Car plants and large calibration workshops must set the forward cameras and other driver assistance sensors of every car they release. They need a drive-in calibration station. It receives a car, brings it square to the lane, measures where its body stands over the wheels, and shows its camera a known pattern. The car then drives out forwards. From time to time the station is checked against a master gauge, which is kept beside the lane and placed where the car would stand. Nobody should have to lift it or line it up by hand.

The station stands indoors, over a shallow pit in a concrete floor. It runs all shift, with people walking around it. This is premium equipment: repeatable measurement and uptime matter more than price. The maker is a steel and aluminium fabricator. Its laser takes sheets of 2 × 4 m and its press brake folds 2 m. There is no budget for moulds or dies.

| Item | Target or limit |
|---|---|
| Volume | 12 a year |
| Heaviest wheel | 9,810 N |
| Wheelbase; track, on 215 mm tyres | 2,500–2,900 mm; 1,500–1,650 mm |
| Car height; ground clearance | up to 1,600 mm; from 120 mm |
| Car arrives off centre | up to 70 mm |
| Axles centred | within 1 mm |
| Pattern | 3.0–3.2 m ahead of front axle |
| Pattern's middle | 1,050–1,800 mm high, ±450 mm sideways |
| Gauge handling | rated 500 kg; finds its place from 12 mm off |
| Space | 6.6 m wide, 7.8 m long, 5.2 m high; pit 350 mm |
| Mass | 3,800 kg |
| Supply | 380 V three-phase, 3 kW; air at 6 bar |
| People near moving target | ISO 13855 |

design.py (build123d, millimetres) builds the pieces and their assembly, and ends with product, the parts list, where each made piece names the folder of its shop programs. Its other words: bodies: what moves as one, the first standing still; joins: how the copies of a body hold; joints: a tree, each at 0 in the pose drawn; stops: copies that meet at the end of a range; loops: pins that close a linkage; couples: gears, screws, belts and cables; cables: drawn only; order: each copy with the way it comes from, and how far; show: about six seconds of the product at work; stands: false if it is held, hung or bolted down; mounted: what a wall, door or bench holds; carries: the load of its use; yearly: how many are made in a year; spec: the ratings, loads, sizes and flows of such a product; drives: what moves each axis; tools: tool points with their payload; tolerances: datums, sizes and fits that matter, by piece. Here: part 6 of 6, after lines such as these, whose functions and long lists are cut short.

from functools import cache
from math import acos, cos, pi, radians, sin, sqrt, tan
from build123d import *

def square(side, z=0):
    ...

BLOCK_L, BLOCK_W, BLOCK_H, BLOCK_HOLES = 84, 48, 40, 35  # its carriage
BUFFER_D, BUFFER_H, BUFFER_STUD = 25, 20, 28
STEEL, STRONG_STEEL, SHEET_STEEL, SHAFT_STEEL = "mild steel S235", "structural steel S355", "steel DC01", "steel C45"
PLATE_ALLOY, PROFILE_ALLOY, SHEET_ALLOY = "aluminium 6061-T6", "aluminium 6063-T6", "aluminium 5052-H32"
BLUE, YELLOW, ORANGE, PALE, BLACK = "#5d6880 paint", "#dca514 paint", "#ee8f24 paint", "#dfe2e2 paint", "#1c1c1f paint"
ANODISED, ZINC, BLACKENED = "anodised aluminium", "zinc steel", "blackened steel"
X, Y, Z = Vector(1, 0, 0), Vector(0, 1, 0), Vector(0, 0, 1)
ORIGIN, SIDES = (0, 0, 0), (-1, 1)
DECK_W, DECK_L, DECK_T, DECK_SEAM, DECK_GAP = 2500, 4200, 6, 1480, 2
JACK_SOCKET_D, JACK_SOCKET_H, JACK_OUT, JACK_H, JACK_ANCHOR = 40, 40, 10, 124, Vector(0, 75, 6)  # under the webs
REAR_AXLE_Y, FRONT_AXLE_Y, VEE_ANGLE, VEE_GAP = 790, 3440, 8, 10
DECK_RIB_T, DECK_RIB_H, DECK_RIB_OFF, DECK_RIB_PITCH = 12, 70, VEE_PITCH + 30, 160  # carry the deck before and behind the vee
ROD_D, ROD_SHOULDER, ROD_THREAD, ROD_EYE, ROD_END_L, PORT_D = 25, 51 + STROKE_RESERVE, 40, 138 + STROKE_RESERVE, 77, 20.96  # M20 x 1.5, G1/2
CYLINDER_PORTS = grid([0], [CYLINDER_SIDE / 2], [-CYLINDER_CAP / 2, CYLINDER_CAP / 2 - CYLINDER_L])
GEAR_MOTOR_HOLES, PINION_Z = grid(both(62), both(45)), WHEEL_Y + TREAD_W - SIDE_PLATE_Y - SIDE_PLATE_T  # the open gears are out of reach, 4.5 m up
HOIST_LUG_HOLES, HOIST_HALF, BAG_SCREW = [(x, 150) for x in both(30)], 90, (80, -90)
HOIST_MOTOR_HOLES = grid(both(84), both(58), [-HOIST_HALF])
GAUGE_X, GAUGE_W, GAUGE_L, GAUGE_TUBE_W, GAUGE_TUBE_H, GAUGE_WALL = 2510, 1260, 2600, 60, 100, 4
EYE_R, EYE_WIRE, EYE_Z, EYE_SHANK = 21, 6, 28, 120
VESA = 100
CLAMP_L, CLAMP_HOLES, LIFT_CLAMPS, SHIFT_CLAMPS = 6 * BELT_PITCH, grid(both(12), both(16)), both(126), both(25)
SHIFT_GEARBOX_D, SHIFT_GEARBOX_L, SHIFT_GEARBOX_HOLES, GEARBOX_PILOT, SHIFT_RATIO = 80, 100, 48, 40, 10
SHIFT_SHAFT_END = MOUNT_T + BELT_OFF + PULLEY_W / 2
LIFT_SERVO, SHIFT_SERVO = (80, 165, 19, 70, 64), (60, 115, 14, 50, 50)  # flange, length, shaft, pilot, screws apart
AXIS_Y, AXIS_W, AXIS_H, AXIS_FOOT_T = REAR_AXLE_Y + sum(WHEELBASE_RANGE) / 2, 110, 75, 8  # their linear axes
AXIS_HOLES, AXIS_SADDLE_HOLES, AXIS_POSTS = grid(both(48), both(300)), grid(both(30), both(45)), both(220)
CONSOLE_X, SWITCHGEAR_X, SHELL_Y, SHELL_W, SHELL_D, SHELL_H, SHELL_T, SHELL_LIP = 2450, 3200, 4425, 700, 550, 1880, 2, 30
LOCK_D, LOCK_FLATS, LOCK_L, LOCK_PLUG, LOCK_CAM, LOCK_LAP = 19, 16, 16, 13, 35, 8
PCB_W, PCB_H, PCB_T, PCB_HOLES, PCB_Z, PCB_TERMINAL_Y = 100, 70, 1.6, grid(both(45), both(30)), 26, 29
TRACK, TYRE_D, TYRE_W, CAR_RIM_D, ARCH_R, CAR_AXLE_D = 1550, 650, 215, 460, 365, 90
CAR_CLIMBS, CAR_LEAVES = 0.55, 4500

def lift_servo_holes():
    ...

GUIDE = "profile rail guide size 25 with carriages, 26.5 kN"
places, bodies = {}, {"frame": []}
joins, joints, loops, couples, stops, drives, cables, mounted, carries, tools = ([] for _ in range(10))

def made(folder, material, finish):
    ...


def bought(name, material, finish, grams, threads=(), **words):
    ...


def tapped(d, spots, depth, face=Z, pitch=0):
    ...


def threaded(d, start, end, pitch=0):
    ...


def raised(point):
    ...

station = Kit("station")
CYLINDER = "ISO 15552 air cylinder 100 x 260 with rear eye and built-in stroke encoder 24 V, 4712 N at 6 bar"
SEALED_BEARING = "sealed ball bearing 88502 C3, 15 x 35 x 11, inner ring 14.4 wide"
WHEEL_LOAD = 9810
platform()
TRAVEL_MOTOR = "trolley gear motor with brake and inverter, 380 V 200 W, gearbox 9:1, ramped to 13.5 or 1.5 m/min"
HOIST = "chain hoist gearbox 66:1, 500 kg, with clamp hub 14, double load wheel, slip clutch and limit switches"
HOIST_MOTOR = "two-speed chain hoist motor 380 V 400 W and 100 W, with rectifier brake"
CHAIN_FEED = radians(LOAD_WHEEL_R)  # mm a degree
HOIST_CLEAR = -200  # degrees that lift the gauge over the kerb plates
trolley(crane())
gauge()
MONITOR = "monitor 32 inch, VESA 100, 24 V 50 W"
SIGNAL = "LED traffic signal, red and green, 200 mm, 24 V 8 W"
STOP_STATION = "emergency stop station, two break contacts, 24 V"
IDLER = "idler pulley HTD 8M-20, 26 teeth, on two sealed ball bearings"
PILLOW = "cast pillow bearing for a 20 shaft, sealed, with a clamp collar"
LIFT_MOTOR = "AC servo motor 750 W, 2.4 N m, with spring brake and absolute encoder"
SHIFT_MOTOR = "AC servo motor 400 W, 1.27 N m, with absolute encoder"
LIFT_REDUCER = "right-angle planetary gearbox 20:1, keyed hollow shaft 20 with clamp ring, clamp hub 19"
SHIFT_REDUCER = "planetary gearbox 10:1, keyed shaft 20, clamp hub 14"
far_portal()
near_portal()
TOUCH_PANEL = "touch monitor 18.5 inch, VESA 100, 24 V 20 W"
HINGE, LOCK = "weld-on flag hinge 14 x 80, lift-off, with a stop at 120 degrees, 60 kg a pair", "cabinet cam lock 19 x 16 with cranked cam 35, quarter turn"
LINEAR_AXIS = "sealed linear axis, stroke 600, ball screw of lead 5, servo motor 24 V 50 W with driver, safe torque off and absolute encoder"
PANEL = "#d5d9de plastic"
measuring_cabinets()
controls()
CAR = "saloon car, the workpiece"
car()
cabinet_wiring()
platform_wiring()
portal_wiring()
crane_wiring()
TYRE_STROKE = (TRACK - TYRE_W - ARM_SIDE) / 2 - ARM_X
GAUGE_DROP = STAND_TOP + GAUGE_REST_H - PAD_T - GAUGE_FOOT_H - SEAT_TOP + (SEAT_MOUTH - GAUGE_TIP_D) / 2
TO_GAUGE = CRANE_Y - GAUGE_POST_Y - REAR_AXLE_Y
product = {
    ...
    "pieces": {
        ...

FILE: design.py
        "Earth screw": bought("earth terminal screw M4 x 8 with ring lug", "brass", "brass", 2, threaded(4, 0, -8)),
        "Carriage": bought(GUIDE, "bearing steel", "ground steel", 510, tapped(6, square(BLOCK_HOLES, BLOCK_H), 12)),
        "Circlip": bought("shaft circlip DIN 471 20 x 1.2", "spring steel", BLACKENED, 2, flexible=True),
        "Key": bought("round-ended shaft key 6 x 6 x 25", SHAFT_STEEL, "bright steel", 7),
        "Long key": bought("round-ended shaft key 6 x 6 x 63", SHAFT_STEEL, "bright steel", 17),
        "Buffer": bought("stop buffer 25 x 20 on a steel stud M8 x 28", "steel", "black rubber", 30, threaded(8, 0, -BUFFER_STUD)),
        "Side channel": made("side_channel", STEEL, BLUE),
        "Cross channel": made("cross_channel", STEEL, BLUE),
        "Bay channel": made("bay_channel", STEEL, BLUE),
        "Bearer": made("bearer", STEEL, BLUE),
        "Weld nut": bought("hexagon weld nut DIN 929 M10", "mild steel", BLUE, 10, tapped(10, [(0, 0, 8)], 8)),
        "Jack socket": made("jack_socket", STEEL, BLUE),
        "Jack": bought("machine levelling jack M16 x 100, steel base 100 with anchor lug, 20 kN", "steel", ZINC, 950, threaded(16, 28, JACK_H)),
        "Seat bar": made("seat_bar", STEEL, BLUE),
        "Seat pad": made("seat_pad", STEEL, BLUE),
        "Rear deck": made("rear_deck", STRONG_STEEL, PALE),
        "Front deck": made("front_deck", STRONG_STEEL, PALE),
        "Middle deck": made("middle_deck", STRONG_STEEL, PALE),
        "Cover bar": made("cover_bar", PLATE_ALLOY, "dark grey paint"),
        "Rear cover": made("rear_cover", SHEET_ALLOY, PALE),
        "Front cover": made("rear_cover", SHEET_ALLOY, PALE),
        "Entry guide": made("entry_guide", STEEL, BLACK),
        "Deck seat": made("deck_seat", SHAFT_STEEL, BLACKENED),
        "Bed side": made("bed_side", STEEL, BLACK),
        "Bed end": made("bed_end", STEEL, BLACK),
        "Bed shim": made("bed_shim", STEEL, ZINC),
        "Deck rib": made("deck_rib", STEEL, BLACK),
        "Comb": made("comb", STRONG_STEEL, BLACK),
        "Keeper": made("keeper", STEEL, BLACKENED),
        "Roller": made("roller", STRONG_STEEL, ZINC),
        "Vee roller": made("vee_roller", STRONG_STEEL, ZINC),
        "Roller shaft": made("roller_shaft", SHAFT_STEEL, BLACKENED),
        "Vee roller shaft": made("vee_roller_shaft", SHAFT_STEEL, BLACKENED),
        "Roller inner ring": bought(SEALED_BEARING, "bearing steel 100Cr6", "ground steel", 18),
        "Roller outer ring": bought(SEALED_BEARING, "bearing steel 100Cr6", "ground steel", 27),
        "Centring base": made("centring_base", STEEL, BLUE),
        "Centring rail": bought(GUIDE, "bearing steel", "ground steel", 2950),
        "Lever post": made("lever_post", STRONG_STEEL, BLUE),
        "Cylinder post": made("cylinder_post", STRONG_STEEL, BLUE),
        "Link pin": made("link_pin", "alloy steel 42CrMo4", BLACKENED),
        "Rod pin": made("rod_pin", "alloy steel 42CrMo4", BLACKENED),
        "Stop block": made("stop_block", STEEL, BLUE),
        "Proximity sensor": bought("inductive sensor M12 x 1 with lock nut, 24 V PNP, non-flush, 8 mm", "brass", "nickel", 40, threaded(12, 0, -25, 1)),
        "Slide plate": made("slide_plate", STRONG_STEEL, ZINC),
        "Driven plate": made("driven_plate", STRONG_STEEL, ZINC),
        "Lever": made("lever", STRONG_STEEL, ZINC),
        "Lever hub": made("lever_hub", STRONG_STEEL, ZINC),
        "Link": made("link", STRONG_STEEL, ZINC),
        "Lever bush": bought("plain bronze bush 20 x 24 x 15", "sintered bronze", "bronze", 15),
        "Link bush": bought("plain bronze bush 20 x 24 x 12", "sintered bronze", "bronze", 12),
        "Cylinder body": bought(CYLINDER, "aluminium", ANODISED, 4900, tapped(PORT_D, CYLINDER_PORTS, 14, Y, 1.814)),
        "Cylinder rod": bought(CYLINDER, "chromed steel C45", "chrome", 1950, threaded(20, ROD_SHOULDER, ROD_SHOULDER + ROD_THREAD, 1.5)),
        "Rod nut": {"bought": "ISO4035 M20x1.5"},
        "Rod end": bought("piston rod eye M20 x 1.5, bore 20", "steel", ZINC, 380, tapped(20, [(0, 0, -ROD_END_L)], 33, -Z, 1.5)),
        "Throttle elbow": bought("one-way flow control elbow G1/2 for 8 mm hose", "brass", "nickel", 90, threaded(PORT_D, 0, -10, 1.814)),
        "Valve": bought("5/3 solenoid valve G1/4, vented at rest, two coils 24 V 3 W", "aluminium", ANODISED, 360),
        "Riser": made("riser", PLATE_ALLOY, ANODISED),
        "Dowel": {"bought": "ISO2338 12x100"},
        "Tongue": made("tongue", STEEL, YELLOW),
        "Push arm": made("push_arm", STEEL, YELLOW),
        "Low arm": made("low_arm", STEEL, YELLOW),
        "Arm cap": made("arm_cap", STEEL, YELLOW),
        "Low arm cap": made("low_arm_cap", STEEL, YELLOW),
        "Nose pin": made("nose_pin", STRONG_STEEL, YELLOW),
        "Nose sleeve": made("nose_sleeve", "acetal (POM)", "black plastic"),
        "Cross pin": bought("slotted spring pin ISO 8752 8 x 45", "spring steel", BLACKENED, 10),
        "Crane post": made("crane_post", STEEL, BLUE),
        "Pendant post": made("pendant_post", STEEL, BLUE),
        "Middle post": made("middle_post", STEEL, BLUE),
        "Stand leg": made("stand_leg", STEEL, BLUE),
        "Short tie": made("short_tie", STEEL, BLUE),
        "Long tie": made("long_tie", STEEL, BLUE),
        "Sight tie": made("sight_tie", STEEL, BLUE),
        "Stand rail": made("stand_rail", STEEL, BLUE),
        "Post foot": made("post_foot", STEEL, BLUE),
        "Post cap": made("post_cap", STEEL, BLUE),
        "Saddle": made("saddle", STEEL, BLUE),
        "Kerb plate": made("kerb_plate", STEEL, BLUE),
        "Stay eye": made("stay_eye", STEEL, BLUE),
        "Top flange": made("top_flange", STRONG_STEEL, BLUE),
        "Bottom flange": made("bottom_flange", STRONG_STEEL, BLUE),
        "Runway web": made("runway_web", STRONG_STEEL, BLUE),
        "Runway stop": made("runway_stop", STEEL, BLUE),
        "Lane flag": made("lane_flag", STEEL, BLUE),
        "Park sensor": bought("diffuse laser sensor with background suppression, 24 V PNP, 1 m", "ABS", "black plastic", 130),
        "Pendant": bought("hoist pendant, four two-step buttons and emergency stop, IP65, in its holster", "ABS", "yellow plastic", 600),
        "Plain wheel": made("plain_wheel", SHAFT_STEEL, BLACKENED),
        "Geared wheel": made("geared_wheel", SHAFT_STEEL, BLACKENED),
        "Pinion": made("pinion", "alloy steel 42CrMo4", BLACKENED),
        "Tow plate": made("tow_plate", STRONG_STEEL, ORANGE),
        "Trolley plate": made("trolley_plate", STRONG_STEEL, ORANGE),
        "Trolley drive plate": made("trolley_drive_plate", STRONG_STEEL, ORANGE),
        "Drop lug": made("drop_lug", STRONG_STEEL, ORANGE),
        "Wheel axle": made("wheel_axle", STRONG_STEEL, ORANGE),
        "Wheel inner ring": {"bought": "BEARING 6204"},
        "Wheel outer ring": {"bought": "BEARING 6204"},
        "Travel motor": bought(TRAVEL_MOTOR, "aluminium", ORANGE, 6500),
        "Travel motor shaft": bought(TRAVEL_MOTOR, "steel", "bright steel", 1500, tapped(5, [(0, 0, PINION_Z)], 12.5, -Z)),
        "Arm cheek": made("arm_cheek", STRONG_STEEL, ORANGE),
        "Chain guide": made("chain_guide", STRONG_STEEL, ORANGE),
        "Tow arm": made("tow_arm", STEEL, ZINC),
        "Outer spacer": made("outer_spacer", STEEL, ORANGE),
        "Inner spacer": made("inner_spacer", STEEL, ORANGE),
        "Arm sleeve": made("arm_sleeve", SHAFT_STEEL, BLACKENED),
        "Sheave": made("sheave", SHAFT_STEEL, BLACKENED),
        "Sheave bush": bought("plain bronze bush 20 x 24 x 30", "sintered bronze", "bronze", 30),
        "Hoist body": bought(HOIST, "aluminium", ORANGE, 14000, tapped(8, HOIST_MOTOR_HOLES, 18, -Z) + [t for s in SIDES for t in tapped(8, [(*BAG_SCREW, s * HOIST_HALF)], 18, Z * s)]),
        "Load wheel": bought(HOIST, "steel", BLACKENED, 1300),
        "Hoist input": bought(HOIST, "steel", BLACKENED, 80),
        "Hoist motor": bought(HOIST_MOTOR, "aluminium", ORANGE, 7000),
        "Hoist rotor": bought(HOIST_MOTOR, "steel", "bright steel", 3700),
        "Chain bag": bought("chain container for 8 m of 4 x 12 chain", "HDPE", "#ee8f24 plastic", 850),
        "Hook": bought("safety hook block with limit spring, 500 kg", "steel", "#d0502e paint", 2200),
        "Sling": bought("two-leg wire rope sling 8 mm with master link and shackles", "steel wire rope", "dark grey paint", 1200),
        "Eye bolt": bought("long-shank collar eye bolt M12 x 120, 340 kg, or 240 kg to 45 degrees in its plane", "steel", "red paint", 250, threaded(12, 0, -EYE_SHANK)),
        "Gauge side rail": made("gauge_side_rail", STEEL, YELLOW),
        "Nut plate": made("nut_plate", STEEL, YELLOW),
        "Foot pad": made("foot_pad", STEEL, YELLOW),
        "Gauge rear rail": made("gauge_rear_rail", STEEL, YELLOW),
        "Gauge front rail": made("gauge_front_rail", STEEL, YELLOW),
        "Gauge cross rail": made("gauge_cross_rail", STEEL, YELLOW),
        "Gauge front cross rail": made("gauge_front_cross_rail", STEEL, YELLOW),
        "Gauge sleeve": made("gauge_sleeve", STEEL, YELLOW),
        "Gauge leg": made("gauge_leg", STEEL, BLACK),
        "Gauge rest": made("gauge_rest", STEEL, YELLOW),
        "Gauge foot": made("gauge_foot", SHAFT_STEEL, BLACKENED),
        "Gauge post": made("gauge_post", PLATE_ALLOY, BLACK),
        "Gauge arm": made("gauge_arm", PLATE_ALLOY, ANODISED),
        "Arch plate": made("arch_plate", PLATE_ALLOY, "#9a9da3 paint"),
        "Gauge laser": bought("battery point laser and distance meter in a tilt mount, class 2", "aluminium", BLACK, 220),
        "Near column": made("near_column", PROFILE_ALLOY, ANODISED),
        "Far column": made("far_column", PROFILE_ALLOY, ANODISED),
        "Near beam": made("near_beam", PROFILE_ALLOY, ANODISED),
        "Cross beam": made("cross_beam", PROFILE_ALLOY, ANODISED),
        "Lift beam": made("lift_beam", PROFILE_ALLOY, ANODISED),
        "Knee brace": made("knee_brace", PROFILE_ALLOY, ANODISED),
        "Long brace": made("long_brace", PROFILE_ALLOY, ANODISED),
        "Profile cap": bought("end cap for profile 200 x 100", "PA6", "grey plastic", 90),
        "Slot nut": bought("roll-in slot block M8 x 22 with sprung ball, for slot 10, steel", "mild steel", ZINC, 18, tapped(8, [(0, 0, 1.8)], 9.3)),
        "Lift strip": made("lift_strip", STEEL, "bright steel"),
        "Shift strip": made("shift_strip", STEEL, "bright steel"),
        "Column foot": made("column_foot", STEEL, ZINC),
        "Head plate": made("head_plate", STEEL, ZINC),
        "Left head plate": made("left_head_plate", STEEL, ZINC),
        "Joint plate": made("joint_plate", PLATE_ALLOY, ANODISED),
        "Brace plate": made("brace_plate", PLATE_ALLOY, ANODISED),
        "Cable duct": made("cable_duct", SHEET_STEEL, YELLOW),
        "Duct end": made("duct_end", SHEET_STEEL, YELLOW),
        "Cable tray": made("cable_tray", SHEET_STEEL, YELLOW),
        "Cable arm": made("cable_arm", PLATE_ALLOY, ANODISED),
        "Fixed chain end": bought("fixed end bracket for an energy chain 36 x 30", "PA6-GF30", "black plastic", 45),
        "Moving chain end": bought("moving end bracket for an energy chain 36 x 30", "PA6-GF30", "black plastic", 35),
        "Pulley guard": made("pulley_guard", SHEET_STEEL, "grey paint"),
        "Idler hood": made("idler_hood", SHEET_STEEL, "grey paint"),
        "Shift hood": made("shift_hood", SHEET_ALLOY, "grey paint"),
        "Monitor bracket": made("monitor_bracket", SHEET_STEEL, BLACK),
        "Monitor": bought(MONITOR, "ABS", "black plastic", 4200, tapped(4, square(VESA), 12, -Z)),
        "Monitor screen": bought(MONITOR, "glass", "#f6fff8 plastic", 1400),
        "Signal lamp": bought(SIGNAL, "PC", "black plastic", 2400),
        "Red lens": bought(SIGNAL, "PC", "#ff2a2a plastic", 250),
        "Green lens": bought(SIGNAL, "PC", "#23402c plastic", 250),
        "Light bar": bought("LED batten 1200 mm, 24 V 36 W", "PC", "white plastic", 1900),
        "Stop box": bought(STOP_STATION, "PC", "yellow plastic", 170),
        "Stop button": bought(STOP_STATION, "PC", "red plastic", 30),
        "Reset button": bought("reset button in its box, one make contact, 24 V", "PC", "grey plastic", 190),
        "Area scanner": bought("safety laser scanner, 275 degrees, protective field 9 m, 24 V 8 W", "aluminium", YELLOW, 1450),
        "Lift rail": bought(GUIDE, "bearing steel", "ground steel", 6160),
        "Shift rail": bought(GUIDE, "bearing steel", "ground steel", 4490),
        "Rail clamp": bought("rail clamp size 25, spring-applied and air-released, 1200 N", "steel", "nickel", 560, tapped(6, square(BLOCK_HOLES, BLOCK_H), 12)),
        "Top switch": bought("fail-safe inductive switch with two outputs, 24 V, 8 mm on aluminium", "PBT", "yellow plastic", 160),
        "Bump bracket": made("bump_bracket", STEEL, ZINC),
        "Packer": made("packer", PLATE_ALLOY, ANODISED),
        "Lift plate": made("lift_plate", PLATE_ALLOY, ANODISED),
        "Shift plate": made("shift_plate", PLATE_ALLOY, ANODISED),
        "Belt lug": made("belt_lug", PROFILE_ALLOY, ANODISED),
        "Belt clamp": bought("toothed clamp plate for HTD 8M-20 belt", "aluminium", ANODISED, 55, tapped(5, CLAMP_HOLES, 12, -Z)),
        "Lift belt": bought("timing belt HTD 8M-20, steel cords, open length, cut to 4896", "rubber", "black rubber", 660, flexible=True),
        "Shift belt": bought("timing belt HTD 8M-20, steel cords, open length, cut to 3600", "rubber", "black rubber", 470, flexible=True),
        "Drive pulley": bought("timing pulley HTD 8M-20, 26 teeth, bore 20, keyway", "aluminium", ANODISED, 240),
        "Idler pulley": bought(IDLER, "aluminium", ANODISED, 210),
        "Idler hub": bought(IDLER, "bearing steel", "bright steel", 130),
        "Idler plate": made("idler_plate", STEEL, ZINC),
        "Lift motor plate": made("lift_motor_plate", PLATE_ALLOY, ANODISED),
        "Shift motor plate": made("shift_motor_plate", PLATE_ALLOY, ANODISED),
        "Torque tube": made("torque_tube", STRONG_STEEL, "light grey paint"),
        "Tube plug": made("tube_plug", STRONG_STEEL, "light grey paint"),
        "Pulley spacer": made("pulley_spacer", STEEL, ZINC),
        "Short stub": made("short_stub", STRONG_STEEL, "light grey paint"),
        "Long stub": made("long_stub", STRONG_STEEL, "light grey paint"),
        "Pillow housing": bought(PILLOW, "cast iron", "dark grey paint", 588),
        "Pillow ring": bought(PILLOW, "bearing steel 100Cr6", "bright steel", 72),
        "Lift servo": bought(LIFT_MOTOR, "aluminium", BLACK, 2500),
        "Lift rotor": bought(LIFT_MOTOR, "steel", "bright steel", 1100),
        "Shift servo": bought(SHIFT_MOTOR, "aluminium", BLACK, 950),
        "Shift rotor": bought(SHIFT_MOTOR, "steel", "bright steel", 400),
        "Lift gearbox": bought(LIFT_REDUCER, "aluminium", BLACK, 3600, tapped(5, lift_servo_holes(), 15, X)),
        "Lift gearbox output": bought(LIFT_REDUCER, "steel", "bright steel", 1300),
        "Lift gearbox input": bought(LIFT_REDUCER, "steel", "bright steel", 500),
        "Shift gearbox": bought(SHIFT_REDUCER, "steel", BLACKENED, 1400, tapped(6, square(SHIFT_GEARBOX_HOLES), 16) + tapped(5, square(SHIFT_SERVO[4], -SHIFT_GEARBOX_L), 15, -Z)),
        "Shift gearbox output": bought(SHIFT_REDUCER, "steel", "bright steel", 700, tapped(5, [(0, 0, SHIFT_SHAFT_END)], 12.5)),
        "Shift gearbox input": bought(SHIFT_REDUCER, "steel", "bright steel", 120),
        "Board panel": bought("aluminium honeycomb panel 10 mm, white, cut to 1930 x 1430", "aluminium", "white paint", 10500),
        "Board mask": made("board_mask", SHEET_ALLOY, BLACK),
        "Board rib": made("board_rib", PLATE_ALLOY, ANODISED),
        "Cabinet upright": made("cabinet_upright", PROFILE_ALLOY, ANODISED),
        "Cabinet end rail": made("cabinet_end_rail", PROFILE_ALLOY, ANODISED),
        "Cabinet long rail": made("cabinet_long_rail", PROFILE_ALLOY, ANODISED),
        "Cabinet short rail": made("cabinet_short_rail", PROFILE_ALLOY, ANODISED),
        "End panel": made("end_panel", "ABS", PANEL),
        "Long back": made("long_back", "ABS", PANEL),
        "Short back": made("short_back", "ABS", PANEL),
        "Long apron": made("long_apron", "ABS", PANEL),
        "Short apron": made("short_apron", "ABS", PANEL),
        "Long lid": made("long_lid", "ABS", PANEL),
        "Short lid": made("short_lid", "ABS", PANEL),
        "Upright cap": bought("end cap for profile 30 x 30", "PA6", "light grey plastic", 2),
        "Bar nut": bought("T-slot nut, slot 6, M6, slide-in, steel", "mild steel", ZINC, 5, tapped(6, [ORIGIN], 4.5)),
        "Floor cleat": made("floor_cleat", STEEL, ZINC),
        "Head foot": made("head_foot", STEEL, PALE),
        "Head post": made("head_post", STEEL, PALE),
        "Head bar": made("head_bar", STEEL, PALE),
        "Sliding bar": made("sliding_bar", STEEL, PALE),
        "Axis post": made("axis_post", STEEL, PALE),
        "Axis bed": made("axis_bed", STEEL, PALE),
        "Wheelbase axis": bought(LINEAR_AXIS, "aluminium", ANODISED, 6500),
        "Wheelbase saddle": bought(LINEAR_AXIS, "aluminium", ANODISED, 900, tapped(6, [(x, y, AXIS_H) for x, y, _ in AXIS_SADDLE_HOLES], 14)),
        "Camera": bought("stereo measuring camera in its housing, Ethernet, 24 V 4 W", "aluminium", "white paint", 650),
        "Projector": bought("laser line projector with two camera ports, class 2, 24 V 5 W", "aluminium", BLACK, 420),
        "Wheel sensor": bought("laser distance sensor with a switching window, 24 V PNP, 2 m", "aluminium", BLACK, 250),
        "Scanner": bought("cordless vehicle number scanner in its cradle", "ABS", "black plastic", 600),
        "Switchgear shell": made("switchgear_shell", SHEET_STEEL, PALE),
        "Console shell": made("console_shell", SHEET_STEEL, PALE),
        "Shell roof": made("shell_roof", SHEET_STEEL, PALE),
        "Shell floor": made("shell_floor", STEEL, PALE),
        "Gear plate": made("gear_plate", SHEET_STEEL, PALE),
        "Clinch nut": {"bought": "CLINCH M4"},
        "Tie bar": made("tie_bar", SHEET_STEEL, PALE),
        "Door rib": made("door_rib", STEEL, PALE),
        "Hinge pin half": bought(HINGE, STEEL, PALE, 62),
        "Hinge eye half": bought(HINGE, STEEL, PALE, 58),
        "Lock barrel": bought(LOCK, "zinc", "chrome", 18, threaded(LOCK_D, 0, -LOCK_L, 1)),
        "Lock ring": bought(LOCK, "steel", ZINC, 3, tapped(LOCK_D, [(0, 0, -SHELL_T)], 3, pitch=1)),
        "Lock cam": bought(LOCK, "steel", ZINC, 25),
        "Earth stud": bought("weld-on earth stud M6 with a 20 contact flange and ring lug", STEEL, "copper", 11),
        "Switchgear door": made("switchgear_door", SHEET_STEEL, PALE),
        "Console door": made("console_door", SHEET_STEEL, PALE),
        "Touch panel": bought(TOUCH_PANEL, "ABS", "black plastic", 2200, tapped(4, square(VESA), 12, -Z)),
        "Touch screen": bought(TOUCH_PANEL, "glass", "#e6d48c plastic", 450),
        "Main switch": bought("rotary main isolator, three poles, 380 V 25 A", "PA6", "black plastic", 210),
        "Vehicle interface": bought("vehicle diagnostic interface in its dock, two CAN channels and K-line, 24 V 5 W", "ABS", "white plastic", 700),
        "Service port": bought("panel service port with flap, Ethernet and USB", "PC", "grey plastic", 200),
        "DIN rail": bought("top-hat rail EN 60715 35 x 7.5, 520 long", "steel", ZINC, 190),
        "Breaker": bought("circuit breaker, four poles, 380 V C16", "PA6", "white plastic", 480),
        "Contactor": bought("contactor, four poles, 380 V 12 A, coil 24 V 4 W", "PA6", "grey plastic", 370),
        "Safety relay": bought("configurable safety relay with muting and monitored reset, 32 inputs and 8 outputs, 24 V 6 W", "PA6", "yellow plastic", 600),
        "Power supply": bought("power supply 380 V to 24 V 20 A, fused", "aluminium", ANODISED, 1500),
        "Fuse block": bought("electronic fuse for 24 V, eight channels set from 1 to 8 A", "PA6", "grey plastic", 220),
        "Controller": bought("PLC with fieldbus, 16 inputs, two encoder inputs and 12 outputs, 24 V 12 W", "PC", "dark grey plastic", 600),
        "Lift drive": bought("servo amplifier 750 W, 220 V, 17 A peak, with safe torque off and braking resistor", "PC", "black plastic", 1300),
        "Shift drive": bought("servo amplifier 400 W, 220 V, 10 A peak, with safe torque off", "PC", "black plastic", 950),
        "Terminal strip": bought("terminal strip, sixteen four-level blocks for 24 V", "PA6", "grey plastic", 450),
        "Earth bar": bought("protective earth bar on a rail foot, twelve terminals to 16 mm2", "brass", "brass", 250),
        "Air unit": bought("air service unit G1/4: filter, regulator, two dump valves, and clamp valve with pressure switch, 24 V 5 W", "aluminium", ANODISED, 1600),
        "Computer": bought("fanless industrial computer, 24 V 60 W", "aluminium", "dark grey paint", 2800),
        "Network switch": bought("Ethernet hub with eight powered ports, 24 V 70 W", "aluminium", BLUE, 800),
        "Board carrier": bought("rail clip for a circuit board 100 x 70, with M3 inserts", "PA6", "green plastic", 70, tapped(3, [(x, y, PCB_Z) for x, y, _ in PCB_HOLES], 10)),
        "Output board": made("output_board", "FR4", "green"),
        "Car body": bought(CAR, "steel", "#a3222a paint", 1150000, prop=True),
        "Car glass": bought(CAR, "glass", "#394546 paint", 50000, prop=True),
        "Car lamps": bought(CAR, "PC", "#66141c plastic", 1500, prop=True),
        "Car valance": bought(CAR, "PP", "black plastic", 8000, prop=True),
        "Car tyre": bought(CAR, "rubber", "black rubber", 10000, prop=True),
        "Car wheel": bought(CAR, "aluminium", "aluminium", 10000, prop=True),
        "Bolt M10x35": {"bought": "ISO4017 M10x35"},
        "Bolt M12x25": {"bought": "ISO4017 M12x25"},
        "Bolt M12x45": {"bought": "ISO4017 M12x45"},
        "Bolt M12x70": {"bought": "ISO4017 M12x70"},
        "Bolt M20x200": {"bought": "ISO4017 M20x200"},
        "Button screw M4x6": {"bought": "ISO7380 M4x6"},
        "Button screw M5x12": {"bought": "ISO7380 M5x12"},
        "Button screw M6x10": {"bought": "ISO7380 M6x10"},
        "Button screw M6x16": {"bought": "ISO7380 M6x16"},
        "Cap screw M3x6": {"bought": "ISO4762 M3x6"},
        "Cap screw M4x10": {"bought": "ISO4762 M4x10"},
        "Cap screw M4x12": {"bought": "ISO4762 M4x12"},
        "Cap screw M4x35": {"bought": "ISO4762 M4x35"},
        "Cap screw M5x12": {"bought": "ISO4762 M5x12"},
        "Cap screw M5x16": {"bought": "ISO4762 M5x16"},
        "Cap screw M5x20": {"bought": "ISO4762 M5x20"},
        "Cap screw M6x16": {"bought": "ISO4762 M6x16"},
        "Cap screw M6x20": {"bought": "ISO4762 M6x20"},
        "Cap screw M6x25": {"bought": "ISO4762 M6x25"},
        "Cap screw M6x60": {"bought": "ISO4762 M6x60"},
        "Cap screw M6x110": {"bought": "ISO4762 M6x110"},
        "Cap screw M8x14": {"bought": "ISO4762 M8x14"},
        "Cap screw M8x16": {"bought": "ISO4762 M8x16"},
        "Cap screw M8x20": {"bought": "ISO4762 M8x20"},
        "Cap screw M8x25": {"bought": "ISO4762 M8x25"},
        "Cap screw M8x65": {"bought": "ISO4762 M8x65"},
        "Cap screw M10x25": {"bought": "ISO4762 M10x25"},
        "Cap screw M12x45": {"bought": "ISO4762 M12x45"},
        "Cap screw M12x120": {"bought": "ISO4762 M12x120"},
        "Dowel 5x16": {"bought": "ISO2338 5x16"},

        "Dowel 8x60": {"bought": "ISO2338 8x60"},
        "Lock nut M4": {"bought": "ISO10511 M4"},
        "Lock nut M8": {"bought": "ISO7040 M8"},
        "Lock nut M10": {"bought": "ISO7040 M10"},
        "Lock nut M12": {"bought": "ISO7040 M12"},
        "Lock nut M20": {"bought": "ISO7040 M20"},
        "Nut M8": {"bought": "ISO4032 M8"},
        "Nut M10": {"bought": "ISO4032 M10"},
        "Nut M16": {"bought": "ISO4032 M16"},
        "Set screw M6x10": {"bought": "ISO4026 M6x10"},
        "Stud M10x60": {"bought": "ROD M10x60"},
        "Sunk screw M5x12": {"bought": "ISO10642 M5x12"},
        "Sunk screw M6x25": {"bought": "ISO10642 M6x25"},
        "Sunk screw M6x45": {"bought": "ISO10642 M6x45"},
        "Sunk screw M8x50": {"bought": "ISO10642 M8x50"},
        "Sunk screw M10x60": {"bought": "ISO10642 M10x60"},
        "Sunk screw M10x100": {"bought": "ISO10642 M10x100"},
        "Sunk screw M12x40": {"bought": "ISO10642 M12x40"},
        "Washer M8": {"bought": "ISO7089 M8"},
    },
    "bodies": bodies,
    "joins": joins,
    "joints": joints,
    "loops": loops,
    "couples": couples,
    "stops": stops,
    "drives": drives,
    "tools": tools,
    "carries": carries,
    "order": station.steps,
    "stands": False,
    "mounted": mounted,
    "tolerances": {"together": [["Gauge arm", "Arch plate"]]},  # each plate's dowel holes are reamed with its own arm's, and the pair stays together
    # Supply rails
    #   380 V three-phase and neutral, 16 A: floor duct > main switch > breaker > power supply, and through both contactors in series to the drives and the crane.
    #   24 V, 20 A, of which 17 are drawn: power supply > fuse block > safety relay (3 A), PLC (2 A), output board (4 A), computer (6 A), network switch (4 A),
    #     monitor (3 A), two wheelbase axes (6 A each).
    #   Earth: floor duct > earth bar, one conductor a terminal > gear plate, door, power supply, both drives, hoist, crane, far portal and the console's earth bar.
    #     Each servo's lead has an earth core from its drive.  Air, 6 bar: floor duct > air unit, outside the cabinet.
    # Loads
    #   Lift servo 750 W, 15 A peak, and its encoder: lift drive, orange and green leads up the tray. Its brake, 0.4 A: output board, through the safety relay.
    #   Shift servo 400 W, 8.5 A peak, and its encoder: shift drive, orange and green leads in the energy chain.
    #   Wheelbase axes 50 W, 5 A peak, with their own drivers and encoders: fuse block and the PLC's fieldbus. Their safe torque off: one output of the safety relay, a lead each.
    #   Rail clamps: clamp valve of the air unit, thin hose in the energy chain.  Centring cylinders: one valve each, two coils of 0.13 A, PLC outputs.
    #   Hoist 400 W and trolley 200 W with their brakes: contactor box on the hoist, fed by the festoon and worked from the pendant.
    #     A button's first step gives creep speed, at which the trolley's sensor stops it at the lane flag.
    #   Red and green lamp, 0.33 A each, and light bar, 1.5 A: output board.
    #   Four stroke sensors, two stroke encoders and two park sensors: PLC inputs. A car is centred when both encoders stand at the stroke for its track.
    #   Four measuring heads: powered Ethernet ports.  Touch panel, vehicle interface, service port and the monitor's video: computer.
    # Safety relay, through the terminal strip
    #   Five stop buttons drop both contactors, the torque of lift, shift and wheelbase axes, the lift's brake and both dump valves, which sets the clamps, until the reset button is pressed.
    #   Two area scanners watch the floor for 1550 all round the target's axes (ISO 13855, for a stop in 0.25 s), and stop and clamp them.
    #   They are muted while both top switches see the lift plates and the pressure switch finds the clamps vented, so that cars can pass under the board.
    #   The centring valves get air only while both wheel sensors see a tyre in the vee: the arms then lie under the car, out of a foot's reach.
    "cables": cables,
    "show": [
        {"move": {"rear centring": TYRE_STROKE, "front centring": TYRE_STROKE}, "seconds": 0.8},
        {"move": {"lift": -1400, "shift": -400}, "seconds": 1.2},
        {"move": {"shift": 400}, "seconds": 0.8},
        {"move": {"lift": 0, "shift": 0, "rear centring": 0, "front centring": 0, "car.turn": CAR_CLIMBS}, "seconds": 1},
        {"move": {"car.slide": CAR_LEAVES, "hoist": HOIST_CLEAR}, "seconds": 1},
        {"move": {"trolley": -GAUGE_X, "left wheelbase": TO_GAUGE, "right wheelbase": TO_GAUGE}, "seconds": 1.2},
        {"move": {"hoist": GAUGE_DROP / CHAIN_FEED}, "seconds": 1.5},
    ],
    "spec": {"grams": 3050000, "volts": 380, "watts": 3000,
             "loads": [{"on": "Front deck-1", "newtons": WHEEL_LOAD, "way": [0, 0, -1], "at": raised((TRACK / 2, FRONT_AXLE_Y - DECK_RIB_OFF, DECK_T))}]},
}
